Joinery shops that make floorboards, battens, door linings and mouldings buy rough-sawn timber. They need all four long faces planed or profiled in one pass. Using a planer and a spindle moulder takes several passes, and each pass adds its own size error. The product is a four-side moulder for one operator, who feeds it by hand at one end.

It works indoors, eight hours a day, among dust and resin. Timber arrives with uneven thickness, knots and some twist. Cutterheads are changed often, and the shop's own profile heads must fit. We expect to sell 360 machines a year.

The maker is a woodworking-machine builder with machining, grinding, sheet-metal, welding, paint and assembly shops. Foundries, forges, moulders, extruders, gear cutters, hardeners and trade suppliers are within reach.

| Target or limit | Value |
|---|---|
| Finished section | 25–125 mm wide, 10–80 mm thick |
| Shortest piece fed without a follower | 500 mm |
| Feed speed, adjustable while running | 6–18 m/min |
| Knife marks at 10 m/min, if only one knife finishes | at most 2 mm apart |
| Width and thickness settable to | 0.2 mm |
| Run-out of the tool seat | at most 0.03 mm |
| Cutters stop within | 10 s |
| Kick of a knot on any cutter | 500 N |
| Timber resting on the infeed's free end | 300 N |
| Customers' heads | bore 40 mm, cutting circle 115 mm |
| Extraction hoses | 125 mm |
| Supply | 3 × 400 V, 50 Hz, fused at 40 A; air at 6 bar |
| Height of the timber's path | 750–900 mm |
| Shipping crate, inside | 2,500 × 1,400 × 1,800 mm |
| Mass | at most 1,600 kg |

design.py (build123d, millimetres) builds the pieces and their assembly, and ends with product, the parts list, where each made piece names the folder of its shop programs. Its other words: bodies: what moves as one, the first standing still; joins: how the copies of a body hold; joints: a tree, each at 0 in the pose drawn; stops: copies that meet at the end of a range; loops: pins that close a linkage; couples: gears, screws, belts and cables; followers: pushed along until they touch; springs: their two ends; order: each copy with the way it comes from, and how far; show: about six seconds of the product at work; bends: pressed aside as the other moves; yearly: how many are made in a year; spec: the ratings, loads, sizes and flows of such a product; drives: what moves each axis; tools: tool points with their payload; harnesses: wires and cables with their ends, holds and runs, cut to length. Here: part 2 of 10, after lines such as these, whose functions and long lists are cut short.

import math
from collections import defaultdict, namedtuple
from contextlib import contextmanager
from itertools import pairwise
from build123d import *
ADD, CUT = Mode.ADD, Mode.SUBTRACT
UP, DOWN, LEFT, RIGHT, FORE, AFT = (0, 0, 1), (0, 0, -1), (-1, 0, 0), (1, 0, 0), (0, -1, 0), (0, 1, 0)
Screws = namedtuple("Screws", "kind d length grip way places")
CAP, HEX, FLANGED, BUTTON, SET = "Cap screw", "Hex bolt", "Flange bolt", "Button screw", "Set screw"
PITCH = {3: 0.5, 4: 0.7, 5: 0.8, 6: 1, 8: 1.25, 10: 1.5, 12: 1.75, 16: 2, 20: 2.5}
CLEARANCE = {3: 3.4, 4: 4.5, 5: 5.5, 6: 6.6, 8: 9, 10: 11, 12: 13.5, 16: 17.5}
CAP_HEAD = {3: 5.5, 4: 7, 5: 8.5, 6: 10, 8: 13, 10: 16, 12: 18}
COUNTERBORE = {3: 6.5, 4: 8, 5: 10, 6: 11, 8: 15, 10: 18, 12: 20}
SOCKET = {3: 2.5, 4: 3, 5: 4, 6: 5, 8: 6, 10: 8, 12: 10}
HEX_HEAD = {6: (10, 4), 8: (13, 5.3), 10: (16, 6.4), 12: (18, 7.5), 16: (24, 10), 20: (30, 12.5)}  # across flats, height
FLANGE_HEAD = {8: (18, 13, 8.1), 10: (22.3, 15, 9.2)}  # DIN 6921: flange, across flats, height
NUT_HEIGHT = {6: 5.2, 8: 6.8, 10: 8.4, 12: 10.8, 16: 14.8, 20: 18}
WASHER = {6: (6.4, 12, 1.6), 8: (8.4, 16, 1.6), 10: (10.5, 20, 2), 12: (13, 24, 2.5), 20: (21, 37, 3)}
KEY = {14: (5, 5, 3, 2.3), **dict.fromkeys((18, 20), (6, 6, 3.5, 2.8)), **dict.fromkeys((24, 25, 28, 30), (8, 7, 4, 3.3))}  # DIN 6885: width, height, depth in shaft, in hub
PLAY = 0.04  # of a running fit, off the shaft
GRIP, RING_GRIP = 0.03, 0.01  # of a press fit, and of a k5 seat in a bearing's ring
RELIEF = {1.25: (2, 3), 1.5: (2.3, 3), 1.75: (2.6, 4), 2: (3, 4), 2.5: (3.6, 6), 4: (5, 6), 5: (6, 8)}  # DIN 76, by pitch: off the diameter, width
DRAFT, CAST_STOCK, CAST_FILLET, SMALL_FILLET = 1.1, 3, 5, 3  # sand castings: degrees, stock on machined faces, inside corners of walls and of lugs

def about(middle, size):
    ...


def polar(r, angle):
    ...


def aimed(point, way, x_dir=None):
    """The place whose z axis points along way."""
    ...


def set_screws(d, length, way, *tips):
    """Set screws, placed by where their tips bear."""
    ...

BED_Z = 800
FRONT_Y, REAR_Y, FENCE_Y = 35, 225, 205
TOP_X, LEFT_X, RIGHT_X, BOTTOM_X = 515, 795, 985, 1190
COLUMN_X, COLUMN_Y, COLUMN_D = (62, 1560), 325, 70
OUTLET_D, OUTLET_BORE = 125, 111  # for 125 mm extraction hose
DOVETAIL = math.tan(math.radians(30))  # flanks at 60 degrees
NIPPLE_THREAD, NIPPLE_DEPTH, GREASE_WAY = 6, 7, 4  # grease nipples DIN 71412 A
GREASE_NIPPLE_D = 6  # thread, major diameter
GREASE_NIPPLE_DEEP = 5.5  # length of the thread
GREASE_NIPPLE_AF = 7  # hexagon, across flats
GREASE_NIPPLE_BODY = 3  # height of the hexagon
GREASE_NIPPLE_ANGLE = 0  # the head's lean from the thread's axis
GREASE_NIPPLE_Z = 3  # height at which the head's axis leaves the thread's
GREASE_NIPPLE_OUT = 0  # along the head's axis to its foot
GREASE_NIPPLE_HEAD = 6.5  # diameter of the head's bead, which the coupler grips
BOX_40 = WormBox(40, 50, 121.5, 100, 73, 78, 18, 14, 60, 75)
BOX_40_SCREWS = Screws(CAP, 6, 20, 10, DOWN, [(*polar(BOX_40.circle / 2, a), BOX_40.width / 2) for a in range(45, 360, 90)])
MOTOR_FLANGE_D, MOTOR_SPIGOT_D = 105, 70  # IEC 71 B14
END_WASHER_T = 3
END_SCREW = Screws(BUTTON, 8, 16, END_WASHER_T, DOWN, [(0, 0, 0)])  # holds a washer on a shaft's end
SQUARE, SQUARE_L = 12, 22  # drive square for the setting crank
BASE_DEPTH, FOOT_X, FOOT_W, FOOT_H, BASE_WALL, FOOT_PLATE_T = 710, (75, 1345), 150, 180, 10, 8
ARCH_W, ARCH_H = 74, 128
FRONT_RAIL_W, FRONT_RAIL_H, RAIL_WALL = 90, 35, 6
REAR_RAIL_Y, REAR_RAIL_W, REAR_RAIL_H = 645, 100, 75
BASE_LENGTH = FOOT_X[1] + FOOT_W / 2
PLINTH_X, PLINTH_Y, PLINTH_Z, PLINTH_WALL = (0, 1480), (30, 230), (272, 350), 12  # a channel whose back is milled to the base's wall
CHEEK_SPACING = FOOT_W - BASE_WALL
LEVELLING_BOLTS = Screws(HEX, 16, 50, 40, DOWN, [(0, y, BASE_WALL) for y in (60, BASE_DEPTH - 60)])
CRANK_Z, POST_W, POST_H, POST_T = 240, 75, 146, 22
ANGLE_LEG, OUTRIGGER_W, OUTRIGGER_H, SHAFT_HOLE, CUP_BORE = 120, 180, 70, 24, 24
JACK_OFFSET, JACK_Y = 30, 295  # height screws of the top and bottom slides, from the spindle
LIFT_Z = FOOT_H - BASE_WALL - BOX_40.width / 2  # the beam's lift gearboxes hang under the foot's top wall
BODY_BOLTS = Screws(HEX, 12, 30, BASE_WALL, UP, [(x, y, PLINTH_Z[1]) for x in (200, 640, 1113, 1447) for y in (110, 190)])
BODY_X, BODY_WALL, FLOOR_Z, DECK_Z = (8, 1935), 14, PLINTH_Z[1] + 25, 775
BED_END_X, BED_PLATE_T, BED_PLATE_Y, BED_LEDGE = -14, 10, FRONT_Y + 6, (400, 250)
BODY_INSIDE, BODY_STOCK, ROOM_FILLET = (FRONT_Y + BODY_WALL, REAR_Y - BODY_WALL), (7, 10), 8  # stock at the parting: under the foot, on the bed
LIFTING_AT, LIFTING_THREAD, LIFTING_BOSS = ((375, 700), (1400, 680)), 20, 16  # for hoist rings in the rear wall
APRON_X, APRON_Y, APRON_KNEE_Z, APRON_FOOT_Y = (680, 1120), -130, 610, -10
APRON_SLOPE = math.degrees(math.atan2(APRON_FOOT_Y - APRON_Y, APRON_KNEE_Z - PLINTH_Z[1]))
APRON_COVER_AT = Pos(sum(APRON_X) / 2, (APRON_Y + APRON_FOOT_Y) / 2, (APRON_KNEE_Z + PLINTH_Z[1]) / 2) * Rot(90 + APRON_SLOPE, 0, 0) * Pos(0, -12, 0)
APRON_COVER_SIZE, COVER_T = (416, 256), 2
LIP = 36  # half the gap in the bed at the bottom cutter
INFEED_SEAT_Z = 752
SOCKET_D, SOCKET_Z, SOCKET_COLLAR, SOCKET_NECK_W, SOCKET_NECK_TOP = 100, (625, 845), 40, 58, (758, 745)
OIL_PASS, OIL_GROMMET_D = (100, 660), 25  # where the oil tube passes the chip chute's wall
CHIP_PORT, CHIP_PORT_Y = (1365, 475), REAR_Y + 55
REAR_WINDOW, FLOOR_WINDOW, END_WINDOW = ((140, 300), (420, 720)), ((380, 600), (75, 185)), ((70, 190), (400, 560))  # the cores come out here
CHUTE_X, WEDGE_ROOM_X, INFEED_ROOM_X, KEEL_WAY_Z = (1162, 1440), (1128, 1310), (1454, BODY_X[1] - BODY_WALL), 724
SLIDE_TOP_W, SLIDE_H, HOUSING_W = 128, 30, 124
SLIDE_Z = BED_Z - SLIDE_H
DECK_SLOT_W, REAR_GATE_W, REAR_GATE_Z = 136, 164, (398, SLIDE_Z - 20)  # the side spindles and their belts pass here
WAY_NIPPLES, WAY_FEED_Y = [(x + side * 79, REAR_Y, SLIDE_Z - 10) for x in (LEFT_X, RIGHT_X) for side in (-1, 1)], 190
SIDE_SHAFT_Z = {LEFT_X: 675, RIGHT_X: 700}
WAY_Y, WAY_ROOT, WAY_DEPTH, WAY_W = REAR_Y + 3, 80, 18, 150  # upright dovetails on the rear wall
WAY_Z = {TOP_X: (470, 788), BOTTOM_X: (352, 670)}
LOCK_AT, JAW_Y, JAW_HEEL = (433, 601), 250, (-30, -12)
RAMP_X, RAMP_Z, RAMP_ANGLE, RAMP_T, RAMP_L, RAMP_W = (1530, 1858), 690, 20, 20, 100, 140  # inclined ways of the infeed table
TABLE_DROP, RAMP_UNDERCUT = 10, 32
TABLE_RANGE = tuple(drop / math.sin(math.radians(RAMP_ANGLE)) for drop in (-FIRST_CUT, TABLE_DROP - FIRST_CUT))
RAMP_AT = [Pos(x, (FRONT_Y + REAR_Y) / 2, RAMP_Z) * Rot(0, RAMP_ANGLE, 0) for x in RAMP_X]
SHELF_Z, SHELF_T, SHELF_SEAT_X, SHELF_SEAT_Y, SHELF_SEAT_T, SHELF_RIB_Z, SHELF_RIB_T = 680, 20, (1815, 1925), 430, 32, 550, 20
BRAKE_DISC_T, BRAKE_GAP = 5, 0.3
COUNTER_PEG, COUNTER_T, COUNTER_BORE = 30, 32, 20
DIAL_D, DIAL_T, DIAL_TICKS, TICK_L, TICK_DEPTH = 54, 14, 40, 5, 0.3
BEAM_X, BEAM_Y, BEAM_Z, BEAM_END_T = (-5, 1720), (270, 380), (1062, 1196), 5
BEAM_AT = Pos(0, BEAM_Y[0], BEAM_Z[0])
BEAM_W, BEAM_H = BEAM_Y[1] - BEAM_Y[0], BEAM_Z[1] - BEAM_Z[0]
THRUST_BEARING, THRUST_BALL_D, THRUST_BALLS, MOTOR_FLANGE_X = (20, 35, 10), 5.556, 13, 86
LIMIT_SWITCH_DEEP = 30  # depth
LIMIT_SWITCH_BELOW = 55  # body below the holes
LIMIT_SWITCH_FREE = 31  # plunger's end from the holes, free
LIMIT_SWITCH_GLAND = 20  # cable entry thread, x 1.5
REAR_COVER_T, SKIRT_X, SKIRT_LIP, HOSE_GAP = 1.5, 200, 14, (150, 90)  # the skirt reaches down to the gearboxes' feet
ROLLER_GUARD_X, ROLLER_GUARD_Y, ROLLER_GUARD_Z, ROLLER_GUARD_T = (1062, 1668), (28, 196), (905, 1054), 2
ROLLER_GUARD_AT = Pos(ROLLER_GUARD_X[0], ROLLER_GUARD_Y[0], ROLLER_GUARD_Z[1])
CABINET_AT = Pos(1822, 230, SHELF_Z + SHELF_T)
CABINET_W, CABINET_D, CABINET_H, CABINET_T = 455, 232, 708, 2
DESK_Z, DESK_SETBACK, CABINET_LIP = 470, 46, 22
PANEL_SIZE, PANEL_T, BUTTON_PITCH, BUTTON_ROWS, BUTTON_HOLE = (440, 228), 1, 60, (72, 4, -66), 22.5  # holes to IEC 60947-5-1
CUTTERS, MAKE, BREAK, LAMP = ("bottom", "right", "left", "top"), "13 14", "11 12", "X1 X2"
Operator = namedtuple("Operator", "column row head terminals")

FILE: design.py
OPERATORS = {
    "power lamp": Operator(3, 0, "White lens", LAMP),
    "fault lamp": Operator(4, 0, "Amber lens", LAMP),
    "control on": Operator(5, 0, "Green button", MAKE),
    "emergency stop": Operator(6, 0, "Stop mushroom", "11 12 21 22"),
    **{f"{cutter} start": Operator(column, 1, "Green button", MAKE) for column, cutter in enumerate(CUTTERS)},
    "forward button": Operator(4, 1, "Green button", MAKE),
    "up button": Operator(5, 1, "Green button", MAKE),
    "run or inch": Operator(6, 1, "Selector knob", MAKE),
    **{f"{cutter} stop": Operator(column, 2, "Red button", BREAK) for column, cutter in enumerate(CUTTERS)},
    "reverse button": Operator(4, 2, "Green button", MAKE),
    "feed stop": Operator(5, 2, "Red button", BREAK),
    "down button": Operator(6, 2, "Green button", MAKE),
}
BUTTON_PLACES = {name: ((operator.column - 3) * BUTTON_PITCH, BUTTON_ROWS[operator.row]) for name, operator in OPERATORS.items()}
OPERATOR_NECK, CONTACT_BLOCK, CONTACT_PITCH = [(0, -18), (11, -18), (11, 4), (12.5, 4)], (30, 40, 48), 6
CABINET_SCREWS = Screws(HEX, 8, 16, CABINET_T, DOWN, [(x, y, 0) for x in (48, 370) for y in (115, 185)])
DOOR_T, DOOR_DEPTH, HINGE_Z, HINGE_D, HINGE_L, JAMB_W, DOOR_LOCK_AT, DOOR_SWING = 1.5, 16, (110, 600), 12, 30, 14, (35, 354), (0, 180)
GASKET_W, GASKET_T, GUTTER_H = 10, 6, 10.5  # the gutter round the opening presses 2 mm into the door's gasket
JAMB_L, HINGE_PIN_L = CABINET_H - 2 * (CABINET_LIP - 2 * CABINET_T), 15
PAST_THE_JAMB = [(-80, 0, 0), (0, 250, 0)]  # the way out of the cabinet from its hinge side
TONGUE_Z, TONGUE_T = -DOOR_DEPTH - CABINET_T, 4
TONGUE_SCREW = Screws(BUTTON, 5, 10, 0, UP, [(0, 0, TONGUE_Z - TONGUE_T)])
SWITCH_BOSS_L, DOOR_SWITCH_PRESS = 16, 4
DOOR_SWITCH_AT = aimed((CABINET_T + SWITCH_BOSS_L, CABINET_D + DOOR_DEPTH - DOOR_T - LIMIT_SWITCH_FREE + DOOR_SWITCH_PRESS, 580), RIGHT, DOWN)

# Switchgear, on a plate inside the cabinet
CHASSIS_Y, CHASSIS_T, CHASSIS_X, CHASSIS_Z = 14, 2, about(CABINET_W / 2, 419), (24, 470)
CHASSIS_FACE, SIDE_FACE, WELD_BOSS_L = CHASSIS_Y + CHASSIS_T, CABINET_W - CABINET_T, CHASSIS_Y - CABINET_T
CHASSIS_SCREWS = Screws(BUTTON, 6, 10, CHASSIS_T, FORE, [(x, CHASSIS_Y, z) for x in about(CABINET_W / 2, 401) for z in (34, 460)])
DIN_X, DIN_L, DIN_SCREWS = 245, 380, Screws(BUTTON, 4, 6, 1, FORE, [(x, 0, 0) for x in (-160, 160)])
RAIL_STOP_W, RAIL_STOP_SCREW = 9, set_screws(4, 12, FORE, (0, 1, 0))
POWER_LANE, CONTROL_LANE, ENTRY_DEPTH = 24, 56, 8  # the 400 V wires lie low in the ducts, the 24 V wires high
Device = namedtuple("Device", "width depth nose entry tiers")
Tier = namedtuple("Tier", "lane height above below")  # a step of a case, and the terminals on its upper and its lower face
DEVICES = {
    "Isolator": Device(54, 84, 36, 8, [Tier(POWER_LANE, 84, "2 4 6", "1 3 5"), Tier(CONTROL_LANE, 60, "C1 C2", "")]),
    "Control breaker": Device(45, 80, 45, 5, [Tier(POWER_LANE, 90, "1 3 5", "2 4 6")]),
    "Motor breaker": Device(45, 80, 45, 5, [Tier(POWER_LANE, 90, "1 3 5", "2 4 6"), Tier(CONTROL_LANE, 68, "", "13 14")]),
    "Contactor": Device(45, 95, 36, 5, [Tier(POWER_LANE, 77, "1 3 5", "2 4 6"), Tier(CONTROL_LANE, 56, "13 21 A1", "14 22 A2"), Tier(76, 44, "31 43", "32 44")]),
    "Safety relay": Device(22.5, 115, 58, 4, [Tier(CONTROL_LANE, 99, "A1 13 41", "A2 14 42"), Tier(76, 78, "S11 S12 S33", "S21 S22 S34")]),
    "Power supply": Device(40, 118, 114, 4, [Tier(POWER_LANE, 124, "L1 L2 PE", ""), Tier(CONTROL_LANE, 124, "24V 0V", "")]),
    "Control terminals": Device(15.6, 44, 30, 4, [Tier(POWER_LANE, 50, "1 2 PE", "1 2 PE")]),
    "Cable terminals": Device(35, 48, 36, 5, [Tier(POWER_LANE, 56, "U V W PE", "U V W PE")]),
}
ISOLATOR_AT = (165, 400)
COMB_WAYS, COMB_H, COMB_T, FEEDER_W, FEEDER_AT = 7, 12, 14, 39, (1, 20, -5)  # the feeder's face, from the comb's end
DUCT_L, DUCT_W, DUCT_H, DUCT_WALL, DUCT_SLOT, DUCT_PITCH, DUCT_SILL, DUCT_LID_T, DUCT_BEAD = 375, 37, 80, 2, 10, 15, 10, 1.2, 5
UPRIGHT_DUCT_X, UPRIGHT_DUCT_FOOT, DUCT_Z = 36, 65, (200, 350)
DUCT_X = UPRIGHT_DUCT_X + (DUCT_W + DUCT_L) / 2
UPRIGHT_DUCT_AT = Pos(UPRIGHT_DUCT_X, CHASSIS_FACE, UPRIGHT_DUCT_FOOT + DUCT_L / 2) * Rot(0, -90, 0)
DUCTS = {"Upright duct-1": UPRIGHT_DUCT_AT, **{f"Wire duct-{k}": Pos(DUCT_X, CHASSIS_FACE, z) for k, z in enumerate(DUCT_Z, 1)}}
DUCT_SCREWS = Screws(BUTTON, 4, 6, DUCT_WALL, FORE, [(x, 0, 0) for x in (-150, 150)])
TIE_BAR_D, TIE_BAR_DEPTH, LOOM_DEPTH, TIE_BARS = 6, 88, 78.5, {-31: (-150, -90, 30, 150), 38: (30, 150)}  # behind the desk: each bar's height, and its ties

# Cables and earthing
Gland = namedtuple("Gland", "thread flats height cable")
CABLE_D, SWITCH_CABLE_D, SUPPLY_CABLE_D = 9.5, 5.6, 16.1
MOTOR_GLAND, SMALL_GLAND, SWITCH_GLAND, SUPPLY_GLAND = Gland(20, 24, 26, CABLE_D), Gland(12, 15, 20, SWITCH_CABLE_D), Gland(LIMIT_SWITCH_GLAND, 24, 24, SWITCH_CABLE_D), Gland(25, 30, 32, SUPPLY_CABLE_D)
GLAND_NECK, GLAND_PITCH, GLAND_SEAL, GLAND_NUT_T = 9, 1.5, 10, 5
GLAND_Y, SUPPLY_AT = CHASSIS_FACE + POWER_LANE, (SIDE_FACE - POWER_LANE, ISOLATOR_AT[0])
SWITCH_ENTRY_AT = aimed((0, -LIMIT_SWITCH_BELOW, LIMIT_SWITCH_DEEP / 2), FORE)
SWITCH_TERMINALS_AT, SWITCH_PITCH = SWITCH_ENTRY_AT * Pos(0, 0, -GLAND_NECK), 4
CABLE_RISE, CABLE_PITCH, CABLE_CLAMP_X, CABLE_CLAMP_H = 92, 16, (1400, 1120, 980, 770, 560), 18
CABLE_CLAMP_SCREWS = Screws(CAP, 5, 25, CABLE_CLAMP_H, DOWN, [(0, y, 0) for y in (-38, 38)])
CLIP_T, CLIP_W, CLIP_EYE, SMALL_CLIP_EYE, SUPPLY_CLIP_EYE = 2, 12, (-14, 0, 7), (-11, 0, 5), (-19, 0, POWER_LANE - WELD_BOSS_L)
CLIP_SCREW = Screws(BUTTON, 5, 10, REAR_COVER_T + CLIP_T, DOWN, [(0, 0, -REAR_COVER_T)])
SMALL_CLIP_SCREW, SUPPLY_CLIP_SCREW = (Screws(BUTTON, d, 10, CLIP_T, DOWN, [(0, 0, 0)]) for d in (5, 6))
SUPPLY_BOSS_AT, SUPPLY_STRIP_Z, SUPPLY_TAIL = aimed((SIDE_FACE, SUPPLY_AT[1] + SUPPLY_CLIP_EYE[0], 115), LEFT, FORE), 250, 120
EARTH_THREAD, EARTH_FLANGE, EARTH_STUD_L, EARTH_LUG_T = 6, (13, 2), 14, 1
# Each stud stands on a wall, and its wire leaves along x
SIDE_STUDS = {"supply": (110, 345, DOWN), "chassis": (110, 170, FORE), "hinge": (205, 170, UP)}
EARTH_STUDS = {
    **{name: CABINET_AT * aimed((SIDE_FACE, y, z), LEFT, way) for name, (y, z, way) in SIDE_STUDS.items()},
    "floor": CABINET_AT * aimed((200, CABINET_D - 13, 0), DOWN, LEFT),
    "door": CABINET_AT * aimed((420, CABINET_D + DOOR_DEPTH - DOOR_T, 400), FORE, DOWN),
    "beam": BEAM_AT * aimed((BEAM_X[1] + BEAM_END_T, 80, 30), RIGHT, DOWN),
}
EARTH_SCREWS = Screws(HEX, EARTH_THREAD, 16, EARTH_LUG_T, FORE, [(x, SHELF_SEAT_Y, SHELF_Z - 14) for x in about(sum(SHELF_SEAT_X) / 2, 20)])
CORES = (("U", "brown"), ("V", "black"), ("W", "grey"), ("PE", "green-yellow"))
MotorCable = namedtuple("MotorCable", "amps contactors lane clamps drop tail drop_by tail_by")  # drop: from the gland to the first clamp; tail: from the last one to the motor
MOTOR_CABLES = {
    "lift": MotorCable(1.1, ("down", "up"), None, 0, None, 610, [], []),
    "bottom": MotorCable(4.6, ("bottom",), 0, 1, 1010, 200, [], []),
    "top": MotorCable(7.9, ("top",), 1, 5, 1050, 605, [], [[400, 700, 330], [345, 790, 560]]),
    "left": MotorCable(7.9, ("left",), 2, 3, 1090, 920, [], [[830, 730, 320], [780, 840, 620], [780, 770, 780]]),
    "right": MotorCable(4.6, ("right",), 3, 2, 1130, 820, [], [[1020, 730, 320], [985, 790, 600], [985, 720, 750]]),
    "feed": MotorCable(5, ("forward", "reverse"), None, 0, 1470, 165, [[2110, 520, 540], [1620, 760, 760], [1535, 720, 1040]], []),
}
STICK_ON_CLIP_AT = ROLLER_GUARD_AT * aimed((583, 125, -ROLLER_GUARD_T), DOWN)
BEAM_CLIPS = [aimed((1656, 22, 0), DOWN), aimed((1705, 66, 0), DOWN, AFT)]
HEAD_CLIPS, RIB_NOTCH = [aimed((x, BEAM_W, 26), AFT, UP) for x in (630, 900, 1195, 1430, 1695)], (18, 28)  # the head switch's cable passes under the ribs
AIR_CLIP_AT = aimed((BEAM_X[1] + BEAM_END_T, BEAM_W - 18, 90), RIGHT, FORE)
SHELF_X, SHELF_Y = (-7, CABINET_W - 10), (4, CABINET_D - 25)
SHELF_CLIPS = {switch: aimed((SHELF_X[0], y, -SHELF_T / 2), LEFT) for switch, y in (("upper", 155), ("lower", 130))}
SWITCH_LEAD, SWITCH_RISE = 26, 89  # free lengths in the switch and in the cabinet
# The free lengths between the holds of each switch's cable, from the switch on, and the lowest point of its loop
SWITCHES = {"thickness": ([160, 145, 78, 950], [1870, 300, 500]), "air": ([95, 1020], [1860, 340, 480]), "upper": ([255, 395], [1900, 325, 555]), "lower": ([160, 415], [1915, 310, 540]),
            "head": ([180, 280, 305, 245, 275, 1080], [1880, 370, 470])}
GLAND_STAGGER = 13  # the switches' glands stand in two rows
# What each rail carries, from the outfeed side, by its height in the cabinet
RAILS = {
    430: {"control breaker": "Control breaker", **{f"{motor} breaker": "Motor breaker" for motor in MOTOR_CABLES}},
    275: {f"{job} contactor": "Contactor" for cable in MOTOR_CABLES.values() for job in cable.contactors},
    103: {"safety relay": "Safety relay", "air gap": "Rail stop", "power supply": "Power supply", **{f"{switch} terminals": "Control terminals" for switch in SWITCHES},
          **{f"{motor} terminals": "Cable terminals" for motor in MOTOR_CABLES}},
}


# ======== Features, used inside BuildPart


def turned_by(place, way):
    return tuple(round(v, 12) for v in (place * Pos(way)).position - place.position)


def spot(place, point=(0, 0, 0)):
    return [round(v, 9) for v in (place * Pos(point)).position]


def across(axis, at):
    """The sketch plane square to an axis: y and z across X, x and z across Y, x and y across Z."""
    return {"X": Plane.YZ.offset(at), "Y": Plane.XZ.offset(-at), "Z": Plane.XY.offset(at)}[axis]


def pushed(sketch, axis, span, mode):
    extrude(sketch, span[1] - span[0], dir={"X": RIGHT, "Y": AFT, "Z": UP}[axis], mode=mode)


def outline(points, plane):
    """A closed sketch through (u, v), or (u, v, radius) at a rounded corner."""
    with BuildSketch(plane) as sketch:
        Polygon(*[p[:2] for p in points], align=None)
        for u, v, radius in (p for p in points if len(p) > 2):
            fillet(sketch.vertices().sort_by_distance((u, v, 0))[0], radius)
    return sketch.sketch


def rectangle(us, vs, radius=0):
    return [(u, v, radius) if radius else (u, v) for u, v in ((us[0], vs[0]), (us[1], vs[0]), (us[1], vs[1]), (us[0], vs[1]))]


def hexagon(flats):
    return [polar(flats / math.sqrt(3), a) for a in range(0, 360, 60)]


def prism(points, axis, span, mode=ADD):
    pushed(outline(points, across(axis, span[0])), axis, span, mode)


def block(xs, ys, zs, mode=ADD):
    with Locations((sum(xs) / 2, sum(ys) / 2, sum(zs) / 2)):
        Box(abs(xs[1] - xs[0]), abs(ys[1] - ys[0]), abs(zs[1] - zs[0]), mode=mode)


def boss(d, axis, span, *centres, mode=ADD):
    with BuildSketch(across(axis, span[0])) as sketch:
        with Locations(*map(tuple, centres or [(0, 0)])):
            Circle(d / 2)
    pushed(sketch.sketch, axis, span, mode)


def bore(d, axis, span, *centres):
    boss(d, axis, span, *centres, mode=CUT)


def drafted(points, axis, parting, *ends):
    """A cast form: its outline in the parting plane, drawn with draft to each end."""
    plane = across(axis, parting)
    for end in ends:
        way = (across(axis, end).origin - plane.origin).normalized()
        with BuildPart(mode=Mode.PRIVATE) as half:
            extrude(outline(points, plane) if isinstance(points, list) else plane * points, abs(end - parting), dir=way)
            draft(half.faces().filter_by(plane, reverse=True), Plane(plane.origin, z_dir=way), DRAFT)
        add(half.part)


def disc(d, centre):
    with BuildSketch() as sketch:
        with Locations(centre):
            Circle(d / 2)
    return sketch.sketch


def cored(points, axis, span, radius=ROOM_FILLET):
    """A room that a core leaves, rounded where it meets its end walls."""
    with BuildPart(mode=Mode.PRIVATE) as room:
        prism(points, axis, span)
        fillet(room.faces().filter_by(across(axis, 0)).edges(), radius)
    add(room.part, mode=CUT)


def inside_corners(part, where=lambda point: True):
    """The edges at which two faces of a casting meet in a hollow."""
    normals = defaultdict(list)
    for face in part.faces():
        for edge in face.edges():
            if where(edge @ 0.5):
                normals[edge].append(face.normal_at(edge @ 0.5))
    return [edge for edge, pair in normals.items() if pair[0].dot(pair[-1]) < 0.9 and part.is_inside(edge @ 0.5 + (pair[0] - pair[-1]) * 0.2)]


def lever(a, da, b, db, plane=Plane.XY):
    """A sketch of two circles and the tangents between them: a lever, a slot, a belt's outline."""
    heading = math.degrees(math.atan2(b[1] - a[1], b[0] - a[0]))
    spread = math.degrees(math.acos((da - db) / 2 / math.dist(a, b)))
    first = [Vector(a) + Vector(polar(da / 2, heading + turn)) for turn in (spread, 180, -spread)]
    second = [Vector(b) + Vector(polar(db / 2, heading + turn)) for turn in (-spread, 0, spread)]
    with BuildSketch(plane) as sketch:
        with BuildLine():
            ThreePointArc(*first)
            Line(first[2], second[0])
            ThreePointArc(*second)
            Line(second[2], first[0])
        make_face()
    return sketch.sketch


def link(a, da, b, db, axis, span, mode=ADD):
    pushed(lever(a, da, b, db, across(axis, span[0])), axis, span, mode)


def slot(width, a, b, axis, span):
    link(a, width, b, width, axis, span, CUT)


def folded(points, t, axis, span, radius=None):
    """Sheet of thickness t that lies to the left of a line of points, bent at each of them to an inside radius."""
    radius, line = radius or t, [Vector(p[:2]) for p in points]
    ways = [(b - a).normalized() for a, b in zip(line, line[1:])]
    near, far = [], []
    for p, a, b in zip(line, [ways[0], *ways], [*ways, ways[-1]]):
        q, turn = p + Vector(-(a + b).Y, (a + b).X) * (t / (1 + a.dot(b))), a.cross(b).Z
        near.append((p.X, p.Y, radius + t * (turn > 0)) if abs(turn) > 1e-6 else (p.X, p.Y))
        far.append((q.X, q.Y, radius + t * (turn < 0)) if abs(turn) > 1e-6 else (q.X, q.Y))
    prism(near + far[::-1], axis, span)


def spun(points, mode=ADD):
    """A profile of (r, z) turned about z."""
    revolve(outline(points, Plane.XZ), Axis.Z, mode=mode)


def stepped(start, *steps, hole=0, lead=0.5, mouth=0):
    """A turned piece along z from start; each step is (diameter, the z at which it ends). Both ends are chamfered by lead, and those of its hole by mouth."""
    points, z = [], start
    for d, end in steps:
        points += [(d / 2, z), (d / 2, end)]
        z = end
    if lead:
        first, last = points[0][0], points[-1][0]
        points = [(first - lead, start), (first, start + lead), *points[1:-1], (last, z - lead), (last - lead, z)]
    inside = [(hole / 2, z - mouth), (hole / 2, start + mouth)] if mouth else []
    spun([(hole / 2 + mouth, start), *points, (hole / 2 + mouth, z), *inside])


def thread_up_to(d, pitch, shoulder):
    """The steps of a thread and of its relief under a shoulder."""
    return (d, shoulder - RELIEF[pitch][1]), (d - RELIEF[pitch][0], shoulder)


def thread_on_from(d, pitch, shoulder, end):
    return (d - RELIEF[pitch][0], shoulder + RELIEF[pitch][1]), (d, end)


def grease_way(places, way, depth):
    """A nipple's thread, and the passage behind it."""
    drill(NIPPLE_THREAD, places, way, (0, NIPPLE_DEPTH))
    drill(GREASE_WAY, places, way, (0, depth))


def ticks(d, z, count, start=0):
    """V-grooves engraved inward from the rim of a face."""
    with BuildPart(mode=Mode.PRIVATE) as groove:
        prism([(0, -TICK_DEPTH), (TICK_DEPTH, 0), (-TICK_DEPTH, 0)], "X", (0, TICK_L))
        spun([(0, -TICK_DEPTH), (TICK_DEPTH, 0), (0, 0)])
    with Locations((0, 0, z)):
        with PolarLocations(d / 2 - TICK_L, count, start):
            add(groove.part, mode=CUT)


def drill(d, places, way, span):
    with Locations(*[aimed(Vector(p) + Vector(way) * (sum(span) / 2), way) for p in places]):
        Cylinder(d / 2, abs(span[1] - span[0]), mode=CUT)


def moved(screws, place):
    return screws._replace(way=turned_by(place, screws.way), places=[tuple(spot(place, p)) for p in screws.places])


def tapped(screws, depth=None):
    drill(screws.d, screws.places, screws.way, (0, depth or screws.length - screws.grip + 2 * PITCH[screws.d]))


def cleared(screws, sunk=0):
    drill(CLEARANCE[screws.d], screws.places, screws.way, (-screws.grip, 0))
    if sunk:
        drill(COUNTERBORE[screws.d], screws.places, screws.way, (-screws.grip - sunk, -screws.grip))


def tapped_for(screws, wall):
    """The holes of set screws, through a wall."""
    drill(screws.d, screws.places, screws.way, (-wall, screws.d / 4))


def keyseat(d, middle, length):
    width, _, depth, _ = KEY[d]
    slot(width, (0, middle - (length - width) / 2), (0, middle + (length - width) / 2), "X", (d / 2 - depth, d / 2 + 1))


def keyway(d, span):
    block((0, d / 2 + KEY[d][3]), about(0, KEY[d][0]), span, CUT)


def squared(span, flats=SQUARE):
    with Locations((0, 0, sum(span) / 2)):
        with PolarLocations(flats, 4):
            Box(flats, 3 * flats, abs(span[1] - span[0]), mode=CUT)


def thread(male, d, pitch, start, end):
    start, end = [(0, 0, p) if isinstance(p, (int, float)) else p for p in (start, end)]
    return {"male": male, "d": d, "pitch": pitch, "from": list(start), "to": list(end)}


def threads_of(screws, depth=None):
    depth = depth or screws.length - screws.grip + 2 * PITCH[screws.d]
    return [thread(False, screws.d, PITCH[screws.d], p, Vector(p) + Vector(screws.way) * depth) for p in screws.places]


# ======== Pieces
# ---- Standard parts and bought units that several modules share


def make_cap_screw(d, length):
    with BuildPart() as screw:
        stepped(-length, (d, 0), (CAP_HEAD[d], d))
        prism(hexagon(SOCKET[d]), "Z", (0.45 * d, d), CUT)
    return screw.part


def make_hex_bolt(d, length):
    flats, height = HEX_HEAD[d]
    with BuildPart() as bolt:
        stepped(-length, (d, 1))
        prism(hexagon(flats), "Z", (0, height))
    return bolt.part


def make_flange_bolt(d, length):
    flange, flats, height = FLANGE_HEAD[d]
    with BuildPart() as bolt:
        stepped(-length, (d, 0), (flange, d / 4))
        prism(hexagon(flats), "Z", (0, height))
    return bolt.part


def make_button_screw(d, length):
    head, height = (1.9 if d < 6 else 1.75) * d, 0.55 * d
    with BuildPart() as screw:
        spun([(0, -length), (d / 2, -length), (d / 2, 0), (head / 2, 0), (head / 2, 0.2 * height), (0.38 * head, 0.68 * height), (0.22 * head, height), (0, height)])
        prism(hexagon(0.6 * d), "Z", (0.3 * height, height), CUT)
    return screw.part


def make_set_screw(d, length):
    with BuildPart() as screw:
        stepped(-length, (d, 0))
        prism(hexagon(d / 2), "Z", (-0.4 * min(d, length), 0), CUT)
    return screw.part


def make_nut(d):
    with BuildPart() as nut:
        prism(hexagon(HEX_HEAD[d][0]), "Z", (0, NUT_HEIGHT[d]))
        bore(d, "Z", (0, NUT_HEIGHT[d]))
    return nut.part


def ring(hole, outside, width, lead=0, mouth=0):
    with BuildPart() as part:
        stepped(0, (outside, width), hole=hole, lead=lead, mouth=mouth)
    return part.part


def make_washer(d):
    return ring(*WASHER[d])


def make_key(width, height, length):
    with BuildPart() as key:
        link(((width - length) / 2, 0), width, ((length - width) / 2, 0), width, "Z", (0, height))
    return key.part


def make_square_key(width, height, length):
    with BuildPart() as key:
        block(about(0, length), about(0, width), (0, height))
    return key.part


def make_dowel(d, length):
    return ring(0, d, length, 0.4)


def raceway(hole, outside, width, gap=0):
    land, floor = hole / 2 + 0.16 * (outside - hole) + gap, hole / 2 + 0.1 * (outside - hole) + gap
    return [(land, 0), (land, 0.3 * width + gap), (floor, 0.36 * width + gap), (floor, 0.64 * width - gap), (land, 0.7 * width - gap), (land, width)]


def inner_ring(hole, outside, width):
    with BuildPart() as part:
        spun([(hole / 2, 0), *raceway(hole, outside, width), (hole / 2, width)])
    return part.part


def outer_ring(hole, outside, width):
    with BuildPart() as part:
        spun([(outside / 2, 0), *raceway(hole, outside, width, 0.03), (outside / 2, width)])
    return part.part


def make_grease_nipple():
    lean = math.radians(GREASE_NIPPLE_ANGLE)
    along = (math.sin(lean), 0, math.cos(lean))
    with BuildPart() as nipple:
        Cylinder(GREASE_NIPPLE_D / 2, GREASE_NIPPLE_DEEP, align=(Align.CENTER, Align.CENTER, Align.MAX))
        chamfer(nipple.edges().group_by(Axis.Z)[0], 0.6)
        with BuildSketch():
            RegularPolygon(GREASE_NIPPLE_AF / 2, 6, major_radius=False, rotation=30)  # a flat faces +x
        extrude(amount=GREASE_NIPPLE_BODY)
        with BuildSketch(Plane(origin=(0, 0, GREASE_NIPPLE_Z), x_dir=(along[2], 0, -along[0]), z_dir=(0, -1, 0))):  # half the head
            f = GREASE_NIPPLE_OUT
            Polygon((0, 0), (3, 0), (3, f), (2.45, f + 1.4), (2.45, f + 2.8), (GREASE_NIPPLE_HEAD / 2, f + 3.8), (GREASE_NIPPLE_HEAD / 2, f + 4.9), (1.6, f + 7.5), (0, f + 7.5), align=None)
        revolve(axis=Axis((0, 0, GREASE_NIPPLE_Z), along))
        with Locations(Plane(origin=(0, 0, GREASE_NIPPLE_Z), x_dir=(along[2], 0, -along[0]), z_dir=along).offset(GREASE_NIPPLE_OUT + 7.5)):
            Cylinder(1, 1, mode=Mode.SUBTRACT)
            with Locations((0, 0, -0.9)):
                Sphere(0.9)  # the ball that closes it
        with Locations((0, 0, -GREASE_NIPPLE_DEEP)):
            Cylinder(1.25, GREASE_NIPPLE_DEEP + GREASE_NIPPLE_Z, align=(Align.CENTER, Align.CENTER, Align.MIN), mode=Mode.SUBTRACT)
    return nipple.part


def shaft_washer(d):
    hole = CLEARANCE[END_SCREW.d] / 2
    with BuildPart() as washer:
        spun([(hole, 0), (d / 2, 0), (d / 2, END_WASHER_T - 0.5), (d / 2 - 0.5, END_WASHER_T), (hole, END_WASHER_T)])
    return washer.part


def make_end_washer():
    return shaft_washer(28)


def make_hub_washer():
    return shaft_washer(38)


def clamp_collar(d):
    with BuildPart() as collar:
        stepped(0, (d + 16, 11), hole=d)
        block((0, d), about(0, 1.5), (0, 11), CUT)
        boss(4, "Y", (-1, 1), (d / 2 + 4, 5.5))  # its pinch screw
    return collar.part


def make_collar_14():
    return clamp_collar(14 - PLAY)


def make_collar_20():
    return clamp_collar(20 - PLAY)


def clamping_lever(d, stud, reach):
    """It seats on z = 0; the handle points along x and rises away from the seat."""
    hub, height = 2.3 * d, 3.4 * d
    with BuildPart() as lever:
        stepped(-stud, (d, 0), (1.75 * d, 0.8 * d), (hub, height - 3), (d, height))
        root = outline(rectangle(about(0, 1.7 * d), about(2.2 * d, 1.3 * d), 0.4 * d), across("X", 0.4 * d))
        tip = outline(rectangle(about(0, 1.2 * d), about(4.4 * d, 0.8 * d), 0.3 * d), across("X", reach - 0.6 * d))
        loft([root, tip])
        boss(1.4 * d, "Z", about(4.35 * d, 1.1 * d), (reach - 0.7 * d, 0))
    return lever.part


def make_large_lever():
    return clamping_lever(12, 30, 125)


def make_small_lever():
    return clamping_lever(10, 25, 82)


def make_star_knob():
    with BuildPart() as knob:
        spun([(5, 0), (11, 0), (12, 17), (25, 20), (25, 30, 3), (0, 32), (0, 18), (5, 18)])
        bore(20, "Z", (15, 34), *[polar(28, a) for a in range(0, 360, 72)])
    return knob.part


def worm_case(box):
    """Output axis along z, worm along x at y = centres."""
    ys, xs, core = (-box.foot, box.height - box.foot), about(0, box.length), box.width - 36
    prism(rectangle(about(0, box.length - 8), ys, 10), "Z", about(0, core))
    for y in (ys[0], ys[1] - 7):
        prism(rectangle(xs, about(0, box.width), 6), "Y", (y, y + 7))  # feet
    with Locations(*[(0, y, 0) for y in range(20 - box.foot, box.centres - 20, 12)]):
        Box(box.length, 3, core + 6)  # cooling fins
    boss(box.circle + 12, "Z", about(0, box.width))
    boss(box.spigot, "Z", about(0, box.hub - 0.4))
    boss(box.worm_bore + 26, "X", xs, (box.centres, 0))
    bore(box.bore + 14.2, "Z", about(0, box.hub))
    bore(2 * box.centres - box.worm_bore - 8, "Z", about(0, 20.2))  # the wheel's room
    bore(box.worm_bore + 10.2, "X", xs, (box.centres, 0))
    for end in (-1, 1):
        bore(box.worm_bore + 16.2, "X", about(end * (box.length / 2 - 10), 8.2), (box.centres, 0))


def worm_wheel(box):
    with BuildPart() as wheel:
        stepped(-box.hub / 2, (box.bore + 14, -10), (2 * box.centres - box.worm_bore - 11, 10), (box.bore + 14, box.hub / 2), hole=box.bore)
        keyway(box.bore, about(0, box.hub))
    return wheel.part


def worm(box, nose=1):
    d, half = box.worm_bore + 10, box.length / 2
    with BuildPart() as part:
        stepped(-half - 1, (d, 6 - half), (d + 6, 14 - half), (d, half - 14), (d + 6, half - 6), (d, half + nose), hole=box.worm_bore)
        keyway(box.worm_bore, (-half - 1, half + nose))
    return part.part


def foot_holes(motor):
    return [(x, -motor.height, -motor.setback - z) for x in about(0, motor.across) for z in (0, motor.along)]


def foot_edge(motor):
    return motor.across / 2 + 1.4 * (motor.bolt + 2)


def finned_span(motor):
    return 0.4 * motor.diameter - motor.length, -0.14 * motor.diameter if motor.height else -0.19 * motor.diameter - motor.foot


def rotor_span(motor, play=0):
    back, front = finned_span(motor)
    return about((back + front) / 2, (front - back) / 2 + play)


def box_middle(motor):
    return finned_span(motor)[1] - 0.62 * motor.box


def cable_entries(motor):
    """On the terminal box: at its side, and toward the fan."""
    out, y, z = motor.box / 2 + 3, (motor.reach + motor.diameter / 2) / 2 - 4, box_middle(motor)
    return aimed((out, y, z), RIGHT), aimed((0, y, z - out), DOWN)


def motor_case(motor, box_turn=0):
    """Axis along z, the shaft's shoulder at z = 0, feet toward -y, the terminal box toward +y or turned from there."""
    d, (back, front) = motor.diameter, finned_span(motor)
    box_z = box_middle(motor)
    stepped(back, (0.88 * d, front - 0.12 * d), (0.96 * d, front), lead=0)
    with Locations((0, 0, (front + back) / 2)):
        with PolarLocations(0.45 * d, 36):
            Box(0.1 * d, 0.018 * d, front - back)  # cooling fins
    with Locations(Rot(0, 0, box_turn)):
        block(about(0, motor.box), (0.4 * d - 1, motor.reach - 1), about(box_z, motor.box))
        block(about(0, motor.box + 4), (motor.reach - 8, motor.reach), about(box_z, motor.box + 4))
        with Locations(*[entry * Pos(0, 0, -3) for entry in cable_entries(motor)]):
            Cylinder(0.08 * motor.reach, 6)
    if motor.height:
        hole = motor.bolt + 2
        zs = about(-motor.setback - motor.along / 2, motor.along + 3 * hole)
        stepped(front, (0.92 * d, front + 0.09 * d), (0.4 * d, -1), lead=0)
        for side in (-1, 1):
            block((side * 0.26 * d, side * foot_edge(motor)), (-motor.height, motor.foot - motor.height), zs)
            block(about(side * 0.3 * d, 0.08 * d), (-motor.height, -0.25 * d), zs)
        drill(hole, foot_holes(motor), AFT, (0, motor.foot))
        bore(0.44 * d + 1, "Z", rotor_span(motor, 6))
    else:
        stepped(front, (MOTOR_FLANGE_D, 0), (MOTOR_SPIGOT_D, 2.5), lead=0)
        bore(motor.shaft + 4.2, "Z", (-20.05, -9.95))
    bore(motor.shaft + 0.2, "Z", (back, 3))


def motor_cowl(motor, corner=0.05):
    d, end = motor.diameter, -motor.length
    with BuildPart() as cowl:
        spun([(0, end), (d / 2, end, corner * d), (d / 2, end + 0.4 * d), (0.47 * d, end + 0.4 * d), (0.47 * d, end + 3, (corner - 0.04) * d), (0, end + 3)])
        with BuildSketch(across("Z", end)) as grille:
            for k in (0.36, 0.3, 0.24, 0.18, 0.12):
                Circle(d * (k + 0.018))
                Circle(d * (k - 0.018), mode=CUT)
            with PolarLocations(0, 3):
                Rectangle(d, 0.04 * d, mode=CUT)
        extrude(grille.sketch, 4, mode=CUT)
    return cowl.part


def brake_face(motor):
    """The back of the fan is the brake's disc."""
    return 0.28 * motor.diameter - motor.length + BRAKE_DISC_T


def brake_magnet(motor):
    stepped(brake_face(motor) + BRAKE_GAP, (0.66 * motor.diameter, finned_span(motor)[0]), hole=motor.shaft + 16, lead=0)


def motor_rotor(motor, braked=False):
    d, (width, height, depth, _) = motor.diameter, KEY[motor.shaft]
    with BuildPart() as rotor:
        stepped(0.1 * d - motor.length, (motor.shaft, motor.shaft_length), lead=0.05 * motor.shaft)
        block(about(0, width), (0, motor.shaft / 2 + height - depth), (5, motor.shaft_length - 5))  # key
        bore(motor.bolt, "Z", (motor.shaft_length - 2 * motor.bolt, motor.shaft_length))
        if motor.height:
            boss(0.44 * d, "Z", rotor_span(motor))
        else:
            boss(motor.shaft + 4, "Z", (-20, -10))  # seat of the fixed bearing
        with Locations((0, 0, 0.2 * d - motor.length)):
            Cylinder(0.1 * d, 0.16 * d)
            with PolarLocations(0.22 * d, 7):
                Box(0.28 * d, 3, 0.16 * d)  # fan
        if braked:
            boss(0.68 * d, "Z", (brake_face(motor) - BRAKE_DISC_T, brake_face(motor)))
    return rotor.part


# ---- Base


def foot_tube():
    ys = (FOOT_PLATE_T, BASE_DEPTH - FOOT_PLATE_T)
    prism(rectangle(about(0, FOOT_W), (0, FOOT_H)), "Y", ys)
    prism(rectangle(about(0, FOOT_W - 2 * BASE_WALL), (BASE_WALL, FOOT_H - BASE_WALL)), "Y", ys, CUT)
    tapped(LEVELLING_BOLTS, BASE_WALL)


def gearbox_seat(place):
    """Spigot hole and screw holes for a size 40 worm gearbox that lies against a wall."""
    drill(BOX_40.spigot, [spot(place, (0, 0, BOX_40.width / 2))], turned_by(place, UP), (0, BASE_WALL))
    cleared(moved(BOX_40_SCREWS, place))


def make_outfeed_foot():
    with BuildPart() as foot:
        foot_tube()
        prism(rectangle((COLUMN_Y - 70, COLUMN_Y + 90), (50, FOOT_H - BASE_WALL - 2), 10), "X", (FOOT_W / 2 - BASE_WALL, FOOT_W / 2), CUT)  # the lift gearbox goes in here
        gearbox_seat(Pos(COLUMN_X[0] - FOOT_X[0], COLUMN_Y, LIFT_Z))
    return foot.part


def make_infeed_foot():
    with BuildPart() as foot:
        foot_tube()
        bore(SHAFT_HOLE, "X", about(0, FOOT_W), (COLUMN_Y + BOX_40.centres, LIFT_Z))  # the lift shaft passes through
    return foot.part


def make_foot_plate():
    with BuildPart() as plate:
        block(about(0, FOOT_W), (0, FOOT_PLATE_T), (0, FOOT_H))
        slot(ARCH_W, (0, -1), (0, ARCH_H - ARCH_W / 2), "Y", (0, FOOT_PLATE_T))
    return plate.part


def channel(width, height, wall, xs):
    """Its back lies in z = 0 and its legs hang down."""
    block(xs, about(0, width), (-height, 0))
    block(xs, about(0, width - 2 * wall), (-height, -wall), CUT)


def make_front_rail():
    with BuildPart() as rail:
        channel(FRONT_RAIL_W, FRONT_RAIL_H, RAIL_WALL, (0, BASE_LENGTH - 2 * FOOT_W))
    return rail.part


def make_rear_rail():
    xs = (RAIL_WALL, BASE_LENGTH - RAIL_WALL)
    with BuildPart() as rail:
        block(xs, about(0, REAR_RAIL_W), (0, REAR_RAIL_H))
        block(xs, about(0, REAR_RAIL_W - 2 * RAIL_WALL), (RAIL_WALL, REAR_RAIL_H - RAIL_WALL), CUT)
        bore(6, "Z", (0, RAIL_WALL), (BASE_LENGTH / 2, 0))  # vent
        for x in CABLE_CLAMP_X:
            tapped(moved(CABLE_CLAMP_SCREWS, Pos(x, 0, REAR_RAIL_H)))
    return rail.part


def make_rail_cap():
    with BuildPart() as cap:
        block((0, RAIL_WALL), about(0, REAR_RAIL_W), (0, REAR_RAIL_H))
    return cap.part


def make_plinth_rail():
    width, height = PLINTH_Y[1] - PLINTH_Y[0], PLINTH_Z[1] - PLINTH_Z[0]
    with BuildPart() as rail:
        block(PLINTH_X, about(0, width), (-height, 0))
        block(PLINTH_X, about(0, width - 2 * PLINTH_WALL), (-height, -BASE_WALL), CUT)
        cleared(moved(BODY_BOLTS, Pos(0, -sum(PLINTH_Y) / 2, -PLINTH_Z[1])))
    return rail.part


def make_plinth_cap():
    with BuildPart() as cap:
        block((0, BASE_WALL), about(0, PLINTH_Y[1] - PLINTH_Y[0] - 2 * PLINTH_WALL), (PLINTH_Z[0] - PLINTH_Z[1], -BASE_WALL))
    return cap.part


def make_plinth_cheek():
    height = PLINTH_Z[0] - FOOT_H
    with BuildPart() as cheek:
        prism([(0, 0), (PLINTH_Y[1], 0), (PLINTH_Y[1], height), (PLINTH_Y[0], height), (PLINTH_Y[0], height + 25), (0, height + 15)], "X", about(0, BASE_WALL))
    return cheek.part


def make_plinth_web():
    with BuildPart() as web:
        block(about(0, CHEEK_SPACING - BASE_WALL), (0, BASE_WALL), (0, PLINTH_Z[0] - FOOT_H))
    return web.part


def make_crank_post():
    with BuildPart() as post:
        block(about(0, POST_W), (0, POST_T), (FOOT_H - CRANK_Z, FOOT_H - CRANK_Z + POST_H))
        bore(COUNTER_BORE, "Y", (0, POST_T))
        bore(6, "Y", (0, 8), (0, COUNTER_PEG))
    return post.part


def make_post_plate():
    with BuildPart() as plate:
        prism(rectangle(about(0, POST_W - 6), about(0, 30), 2), "Z", (0, 1))
    return plate.part


def make_gearbox_angle():
    leg, seat, back = ANGLE_LEG, -BOX_40.width / 2, PLINTH_Y[1] - JACK_Y
    with BuildPart() as angle:
        block((-75, 48), (back, back + leg), (seat - BASE_WALL, seat))
        block((-75, 48), (back, back + BASE_WALL), (seat - BASE_WALL, seat - BASE_WALL + leg))
        gearbox_seat(Rot(180, 0, 0))
        bore(SHAFT_HOLE, "Y", (back, back + BASE_WALL), (-BOX_40.centres, 0))
    return angle.part


def make_bearing_cup():
    """Pressed into the base over a lift gearbox; it centres the thrust bearing and holds its grease."""
    with BuildPart() as cup:
        stepped(-4.5, (BOX_40.spigot + 2 * GRIP, 0), (64, 4), hole=CUP_BORE)
        bore(THRUST_BEARING[1] + 0.2, "Z", (0, 4))
    return cup.part


def make_lift_outrigger():
    with BuildPart() as outrigger:
        channel(OUTRIGGER_W, OUTRIGGER_H, BASE_WALL, (BASE_LENGTH - COLUMN_X[1], 50))
        gearbox_seat(Pos(0, 0, LIFT_Z - FOOT_H))
    return outrigger.part


# ---- Body


def flat_dovetail(middle, left=0, right=0):
    """Section of a side slide, widened by left and right."""
    (x0, x1), flare = about(middle, SLIDE_TOP_W), SLIDE_H * DOVETAIL
    return [(x0 - left, BED_Z), (x0 - left - flare, SLIDE_Z), (x1 + right + flare, SLIDE_Z), (x1 + right, BED_Z)]


def upright_dovetail(middle, left=0, right=0, depth=WAY_DEPTH):
    (x0, x1), flare = about(middle, WAY_ROOT), depth * DOVETAIL
    return [(x0 - left, WAY_Y), (x1 + right, WAY_Y), (x1 + right + flare, WAY_Y + depth), (x0 - left - flare, WAY_Y + depth)]


def shelf_seat_section():
    """A tee: the seat, and the rib under it."""
    middle, under, top = sum(SHELF_SEAT_X) / 2, SHELF_Z - SHELF_SEAT_T, SHELF_Z + BODY_STOCK[0]
    rib, edge = middle + SHELF_RIB_T / 2, SHELF_SEAT_X[1]
    right = [(rib, SHELF_RIB_Z, 6), (rib, under, ROOM_FILLET), (edge, under, 6), (edge, top, 6)]
    return [*right, *[(2 * middle - x, *rest) for x, *rest in right[::-1]]]

def column_socket():
    """A sleeve with a collar at each end."""
    (foot, top), waist, lower, upper = SOCKET_Z, SOCKET_D / 2 - 3, SOCKET_D / 2 + 2, SOCKET_D / 2
    with BuildPart() as socket:
        spun([(0, foot), (lower, foot), (lower, foot + SOCKET_COLLAR, 3), (waist, foot + SOCKET_COLLAR + 4, 6), (waist, top - SOCKET_COLLAR - 3, 6), (upper, top - SOCKET_COLLAR, 3), (upper, top), (0, top)])
    return socket.part


def body_form():
    """As cast, without its rooms. The mould parts on the rear wall."""
    (x0, x1), foot, top, lip = BODY_X, PLINTH_Z[1] - BODY_STOCK[0], BED_Z + BODY_STOCK[1], BOTTOM_X - LIP + BODY_STOCK[0]
    seat, eave, slope = INFEED_SEAT_Z + BODY_STOCK[0], DECK_Z - 3, math.tan(math.radians(APRON_SLOPE))
    with BuildPart() as form:
        drafted([(BED_END_X, top), (BED_END_X, eave), (x0 - 8, eave, 4), (x0 - 8, 692, 4), (x0, 688, CAST_FILLET), (x0, foot), (PLINTH_X[1] - 3, foot), (1590, 492, 200), (1722, 500), (1726, 525, 6), (x1, 519), (x1, seat), (lip, seat, CAST_FILLET), (lip, top)], "Y", REAR_Y, FRONT_Y)
        drafted(rectangle((APRON_X[0] - 3.5, APRON_X[1] + 3.5), (foot, top)), "Y", REAR_Y, APRON_Y - CAST_STOCK)
        prism([(APRON_Y - 20 * slope, APRON_KNEE_Z + 20), (APRON_Y - 20 * slope, foot), (APRON_FOOT_Y + BODY_STOCK[0] * slope, foot)], "X", BODY_X, CUT)
        fillet(inside_corners(form.part, lambda p: abs(p.Y - FRONT_Y) < 0.1), ROOM_FILLET)
        drafted(rectangle((BED_END_X, BED_LEDGE[0]), (eave, top)), "Y", REAR_Y, BED_LEDGE[1])
        for x, neck_top in zip(COLUMN_X, SOCKET_NECK_TOP):
            drafted(rectangle(about(x, SOCKET_NECK_W), (SOCKET_Z[0] + 10, neck_top), 10), "Y", REAR_Y, COLUMN_Y)

        # On the rear wall: ways, the lock jaw's heel, chip outlet, lifting bosses, the seat of the cabinet's shelf
        for x, zs in WAY_Z.items():
            drafted(rectangle(about(x, WAY_W), zs, 6), "Y", REAR_Y, WAY_Y + WAY_DEPTH + CAST_STOCK)
        drafted(rectangle([LOCK_AT[0] + x for x in JAW_HEEL], about(LOCK_AT[1], 50), 6), "Y", REAR_Y, JAW_Y + CAST_STOCK)
        drafted(disc(OUTLET_D, CHIP_PORT), "Y", REAR_Y, CHIP_PORT_Y)
        for centre in LIFTING_AT:
            drafted(disc(2.2 * LIFTING_THREAD, centre), "Y", REAR_Y, REAR_Y + LIFTING_BOSS)
        drafted(shelf_seat_section(), "Y", REAR_Y, SHELF_SEAT_Y)
        fillet(inside_corners(form.part, lambda p: abs(p.Y - REAR_Y) < 0.1 and (p.Z < eave - 1 or p.X > BED_LEDGE[0] + 1)), CAST_FILLET)
        prism([(REAR_Y + 2 * CAST_FILLET, SHELF_RIB_Z), (SHELF_SEAT_Y, SHELF_RIB_Z), (SHELF_SEAT_Y, SHELF_Z - SHELF_SEAT_T - ROOM_FILLET)], "X", SHELF_SEAT_X, CUT)
        with Locations(*[(x, COLUMN_Y, 0) for x in COLUMN_X]):
            add(column_socket())
        fillet(inside_corners(form.part, lambda p: any(math.dist((p.X, p.Y), (x, COLUMN_Y)) < SOCKET_D / 2 + 3 for x in COLUMN_X)), CAST_FILLET)
    return form.part


def apron_window():
    return outline(rectangle(about(0, APRON_COVER_SIZE[0] - 44), (-92, 112), 15), Plane(APRON_COVER_AT))


def body_casting(form):
    """Its cored rooms and their openings"""
    x0, below, above, rear_wall = BODY_X[0], PLINTH_Z[1] - 30, BED_Z + 30, (BODY_INSIDE[1] - ROOM_FILLET - 2, REAR_Y)
    with BuildPart() as casting:
        add(form)
        for xs in ((x0 + BODY_WALL + 2, 330), (344, APRON_X[0])):
            cored(rectangle(xs, (FLOOR_Z, DECK_Z), 12), "Y", BODY_INSIDE)
        cored([(BODY_INSIDE[1], FLOOR_Z, 10), (BODY_INSIDE[1], REAR_GATE_Z[1], 10), (APRON_Y + BODY_WALL, REAR_GATE_Z[1], 10), (APRON_Y + BODY_WALL, APRON_KNEE_Z + 3, 10), (APRON_FOOT_Y + 4, FLOOR_Z, 10)], "X", (APRON_X[0] + BODY_WALL, APRON_X[1] - BODY_WALL))
        cored([(CHUTE_X[0], above), (CHUTE_X[0], 745, 6), (APRON_X[1], 745, 10), (APRON_X[1], 560, 30), (1300, 400, 30), (CHUTE_X[1], 400, 30), (CHUTE_X[1], above)], "Y", BODY_INSIDE)  # chip chute
        cored([(WEDGE_ROOM_X[0], below), (WEDGE_ROOM_X[1], below), (WEDGE_ROOM_X[1], FLOOR_Z - 4, 10), (WEDGE_ROOM_X[0], 532, 10)], "Y", BODY_INSIDE)
        cored([(INFEED_ROOM_X[0], KEEL_WAY_Z - 8, 10), (INFEED_ROOM_X[0], 400, 30), (1530, below), (INFEED_ROOM_X[1], below), (INFEED_ROOM_X[1], KEEL_WAY_Z - 8, 10)], "Y", BODY_INSIDE)
        prism(keel_way(CAST_STOCK), "Z", (KEEL_WAY_Z - 20, above), CUT)
        prism(rectangle(*REAR_WINDOW, 30), "Y", rear_wall, CUT)
        prism(rectangle(*FLOOR_WINDOW, 25), "Z", (below, FLOOR_Z), CUT)
        prism(rectangle(*END_WINDOW, 25), "X", (x0, FLOOR_WINDOW[0][0]), CUT)
        extrude(apron_window(), -BODY_WALL - 2, mode=CUT)
        bore(OUTLET_BORE, "Y", (BODY_INSIDE[1], CHIP_PORT_Y), CHIP_PORT)
        bore(OIL_GROMMET_D, "X", (CHUTE_X[1], INFEED_ROOM_X[0]), OIL_PASS)
        bore(COLUMN_D - 8, "Z", SOCKET_Z, *[(x, COLUMN_Y) for x in COLUMN_X])
        for x in SIDE_SHAFT_Z:
            prism(rectangle(about(x, DECK_SLOT_W), (APRON_Y + BODY_WALL + 12, REAR_Y + 12), 10), "Z", (REAR_GATE_Z[1] - 12, above), CUT)
            prism(rectangle(about(x, REAR_GATE_W), REAR_GATE_Z, 6), "Y", rear_wall, CUT)
        with Locations(*[place * Pos(sum(TABLE_RANGE) / 2, 0, -RAMP_T / 2) for place in RAMP_AT]):
            Box(RAMP_L, REAR_Y - FRONT_Y - BODY_WALL, RAMP_T + 2 * CAST_STOCK)
    return casting.part


def keel_way(stock=0):
    """The infeed table is guided between the walls here."""
    return rectangle(*[(low + stock, high - stock) for low, high in (INFEED_ROOM_X, BODY_INSIDE)], 12)


def belly_way(x):
    """Clears the underside of a side slide, which stays as cast between its runners."""
    return rectangle(about(x, DECK_SLOT_W), (SLIDE_Z - 2 * CAST_STOCK, SLIDE_Z + 1))


def grease_outlets():
    """Drilled alongside the flanks of the side slides' ways: where each meets its passage, and its direction."""
    return [((x, WAY_FEED_Y, z), tuple(Vector(side * DOVETAIL, 0, -1).normalized())) for (x, _, z), side in zip(WAY_NIPPLES, (-1, 1) * 2)]


def ramp_slot():
    return rectangle((TABLE_RANGE[0] - 6, TABLE_RANGE[1] + 6), about(0, 13), 6)


def ramp_cuts():
    """A ramp's face, and the T-slot for the screw that holds the table down."""
    xs = about(sum(TABLE_RANGE) / 2, RAMP_L + 2)
    with BuildPart() as cuts:
        block(xs, about(0, RAMP_W), (0, 2 * CAST_STOCK))
        prism(ramp_slot(), "Z", (-RAMP_T, 0))
        block(xs, about(0, RAMP_UNDERCUT), (-RAMP_T - 2 * CAST_STOCK, -RAMP_T))
    return cuts.part


def way_flanks(x):
    """What is milled away on each side of an upright way."""
    left, right, right_top, left_top = upright_dovetail(x, depth=WAY_DEPTH + CAST_STOCK)
    return [[root, top, (edge, top[1]), (edge, WAY_Y)] for root, top, edge in zip((left, right), (left_top, right_top), about(x, WAY_W + 12))]
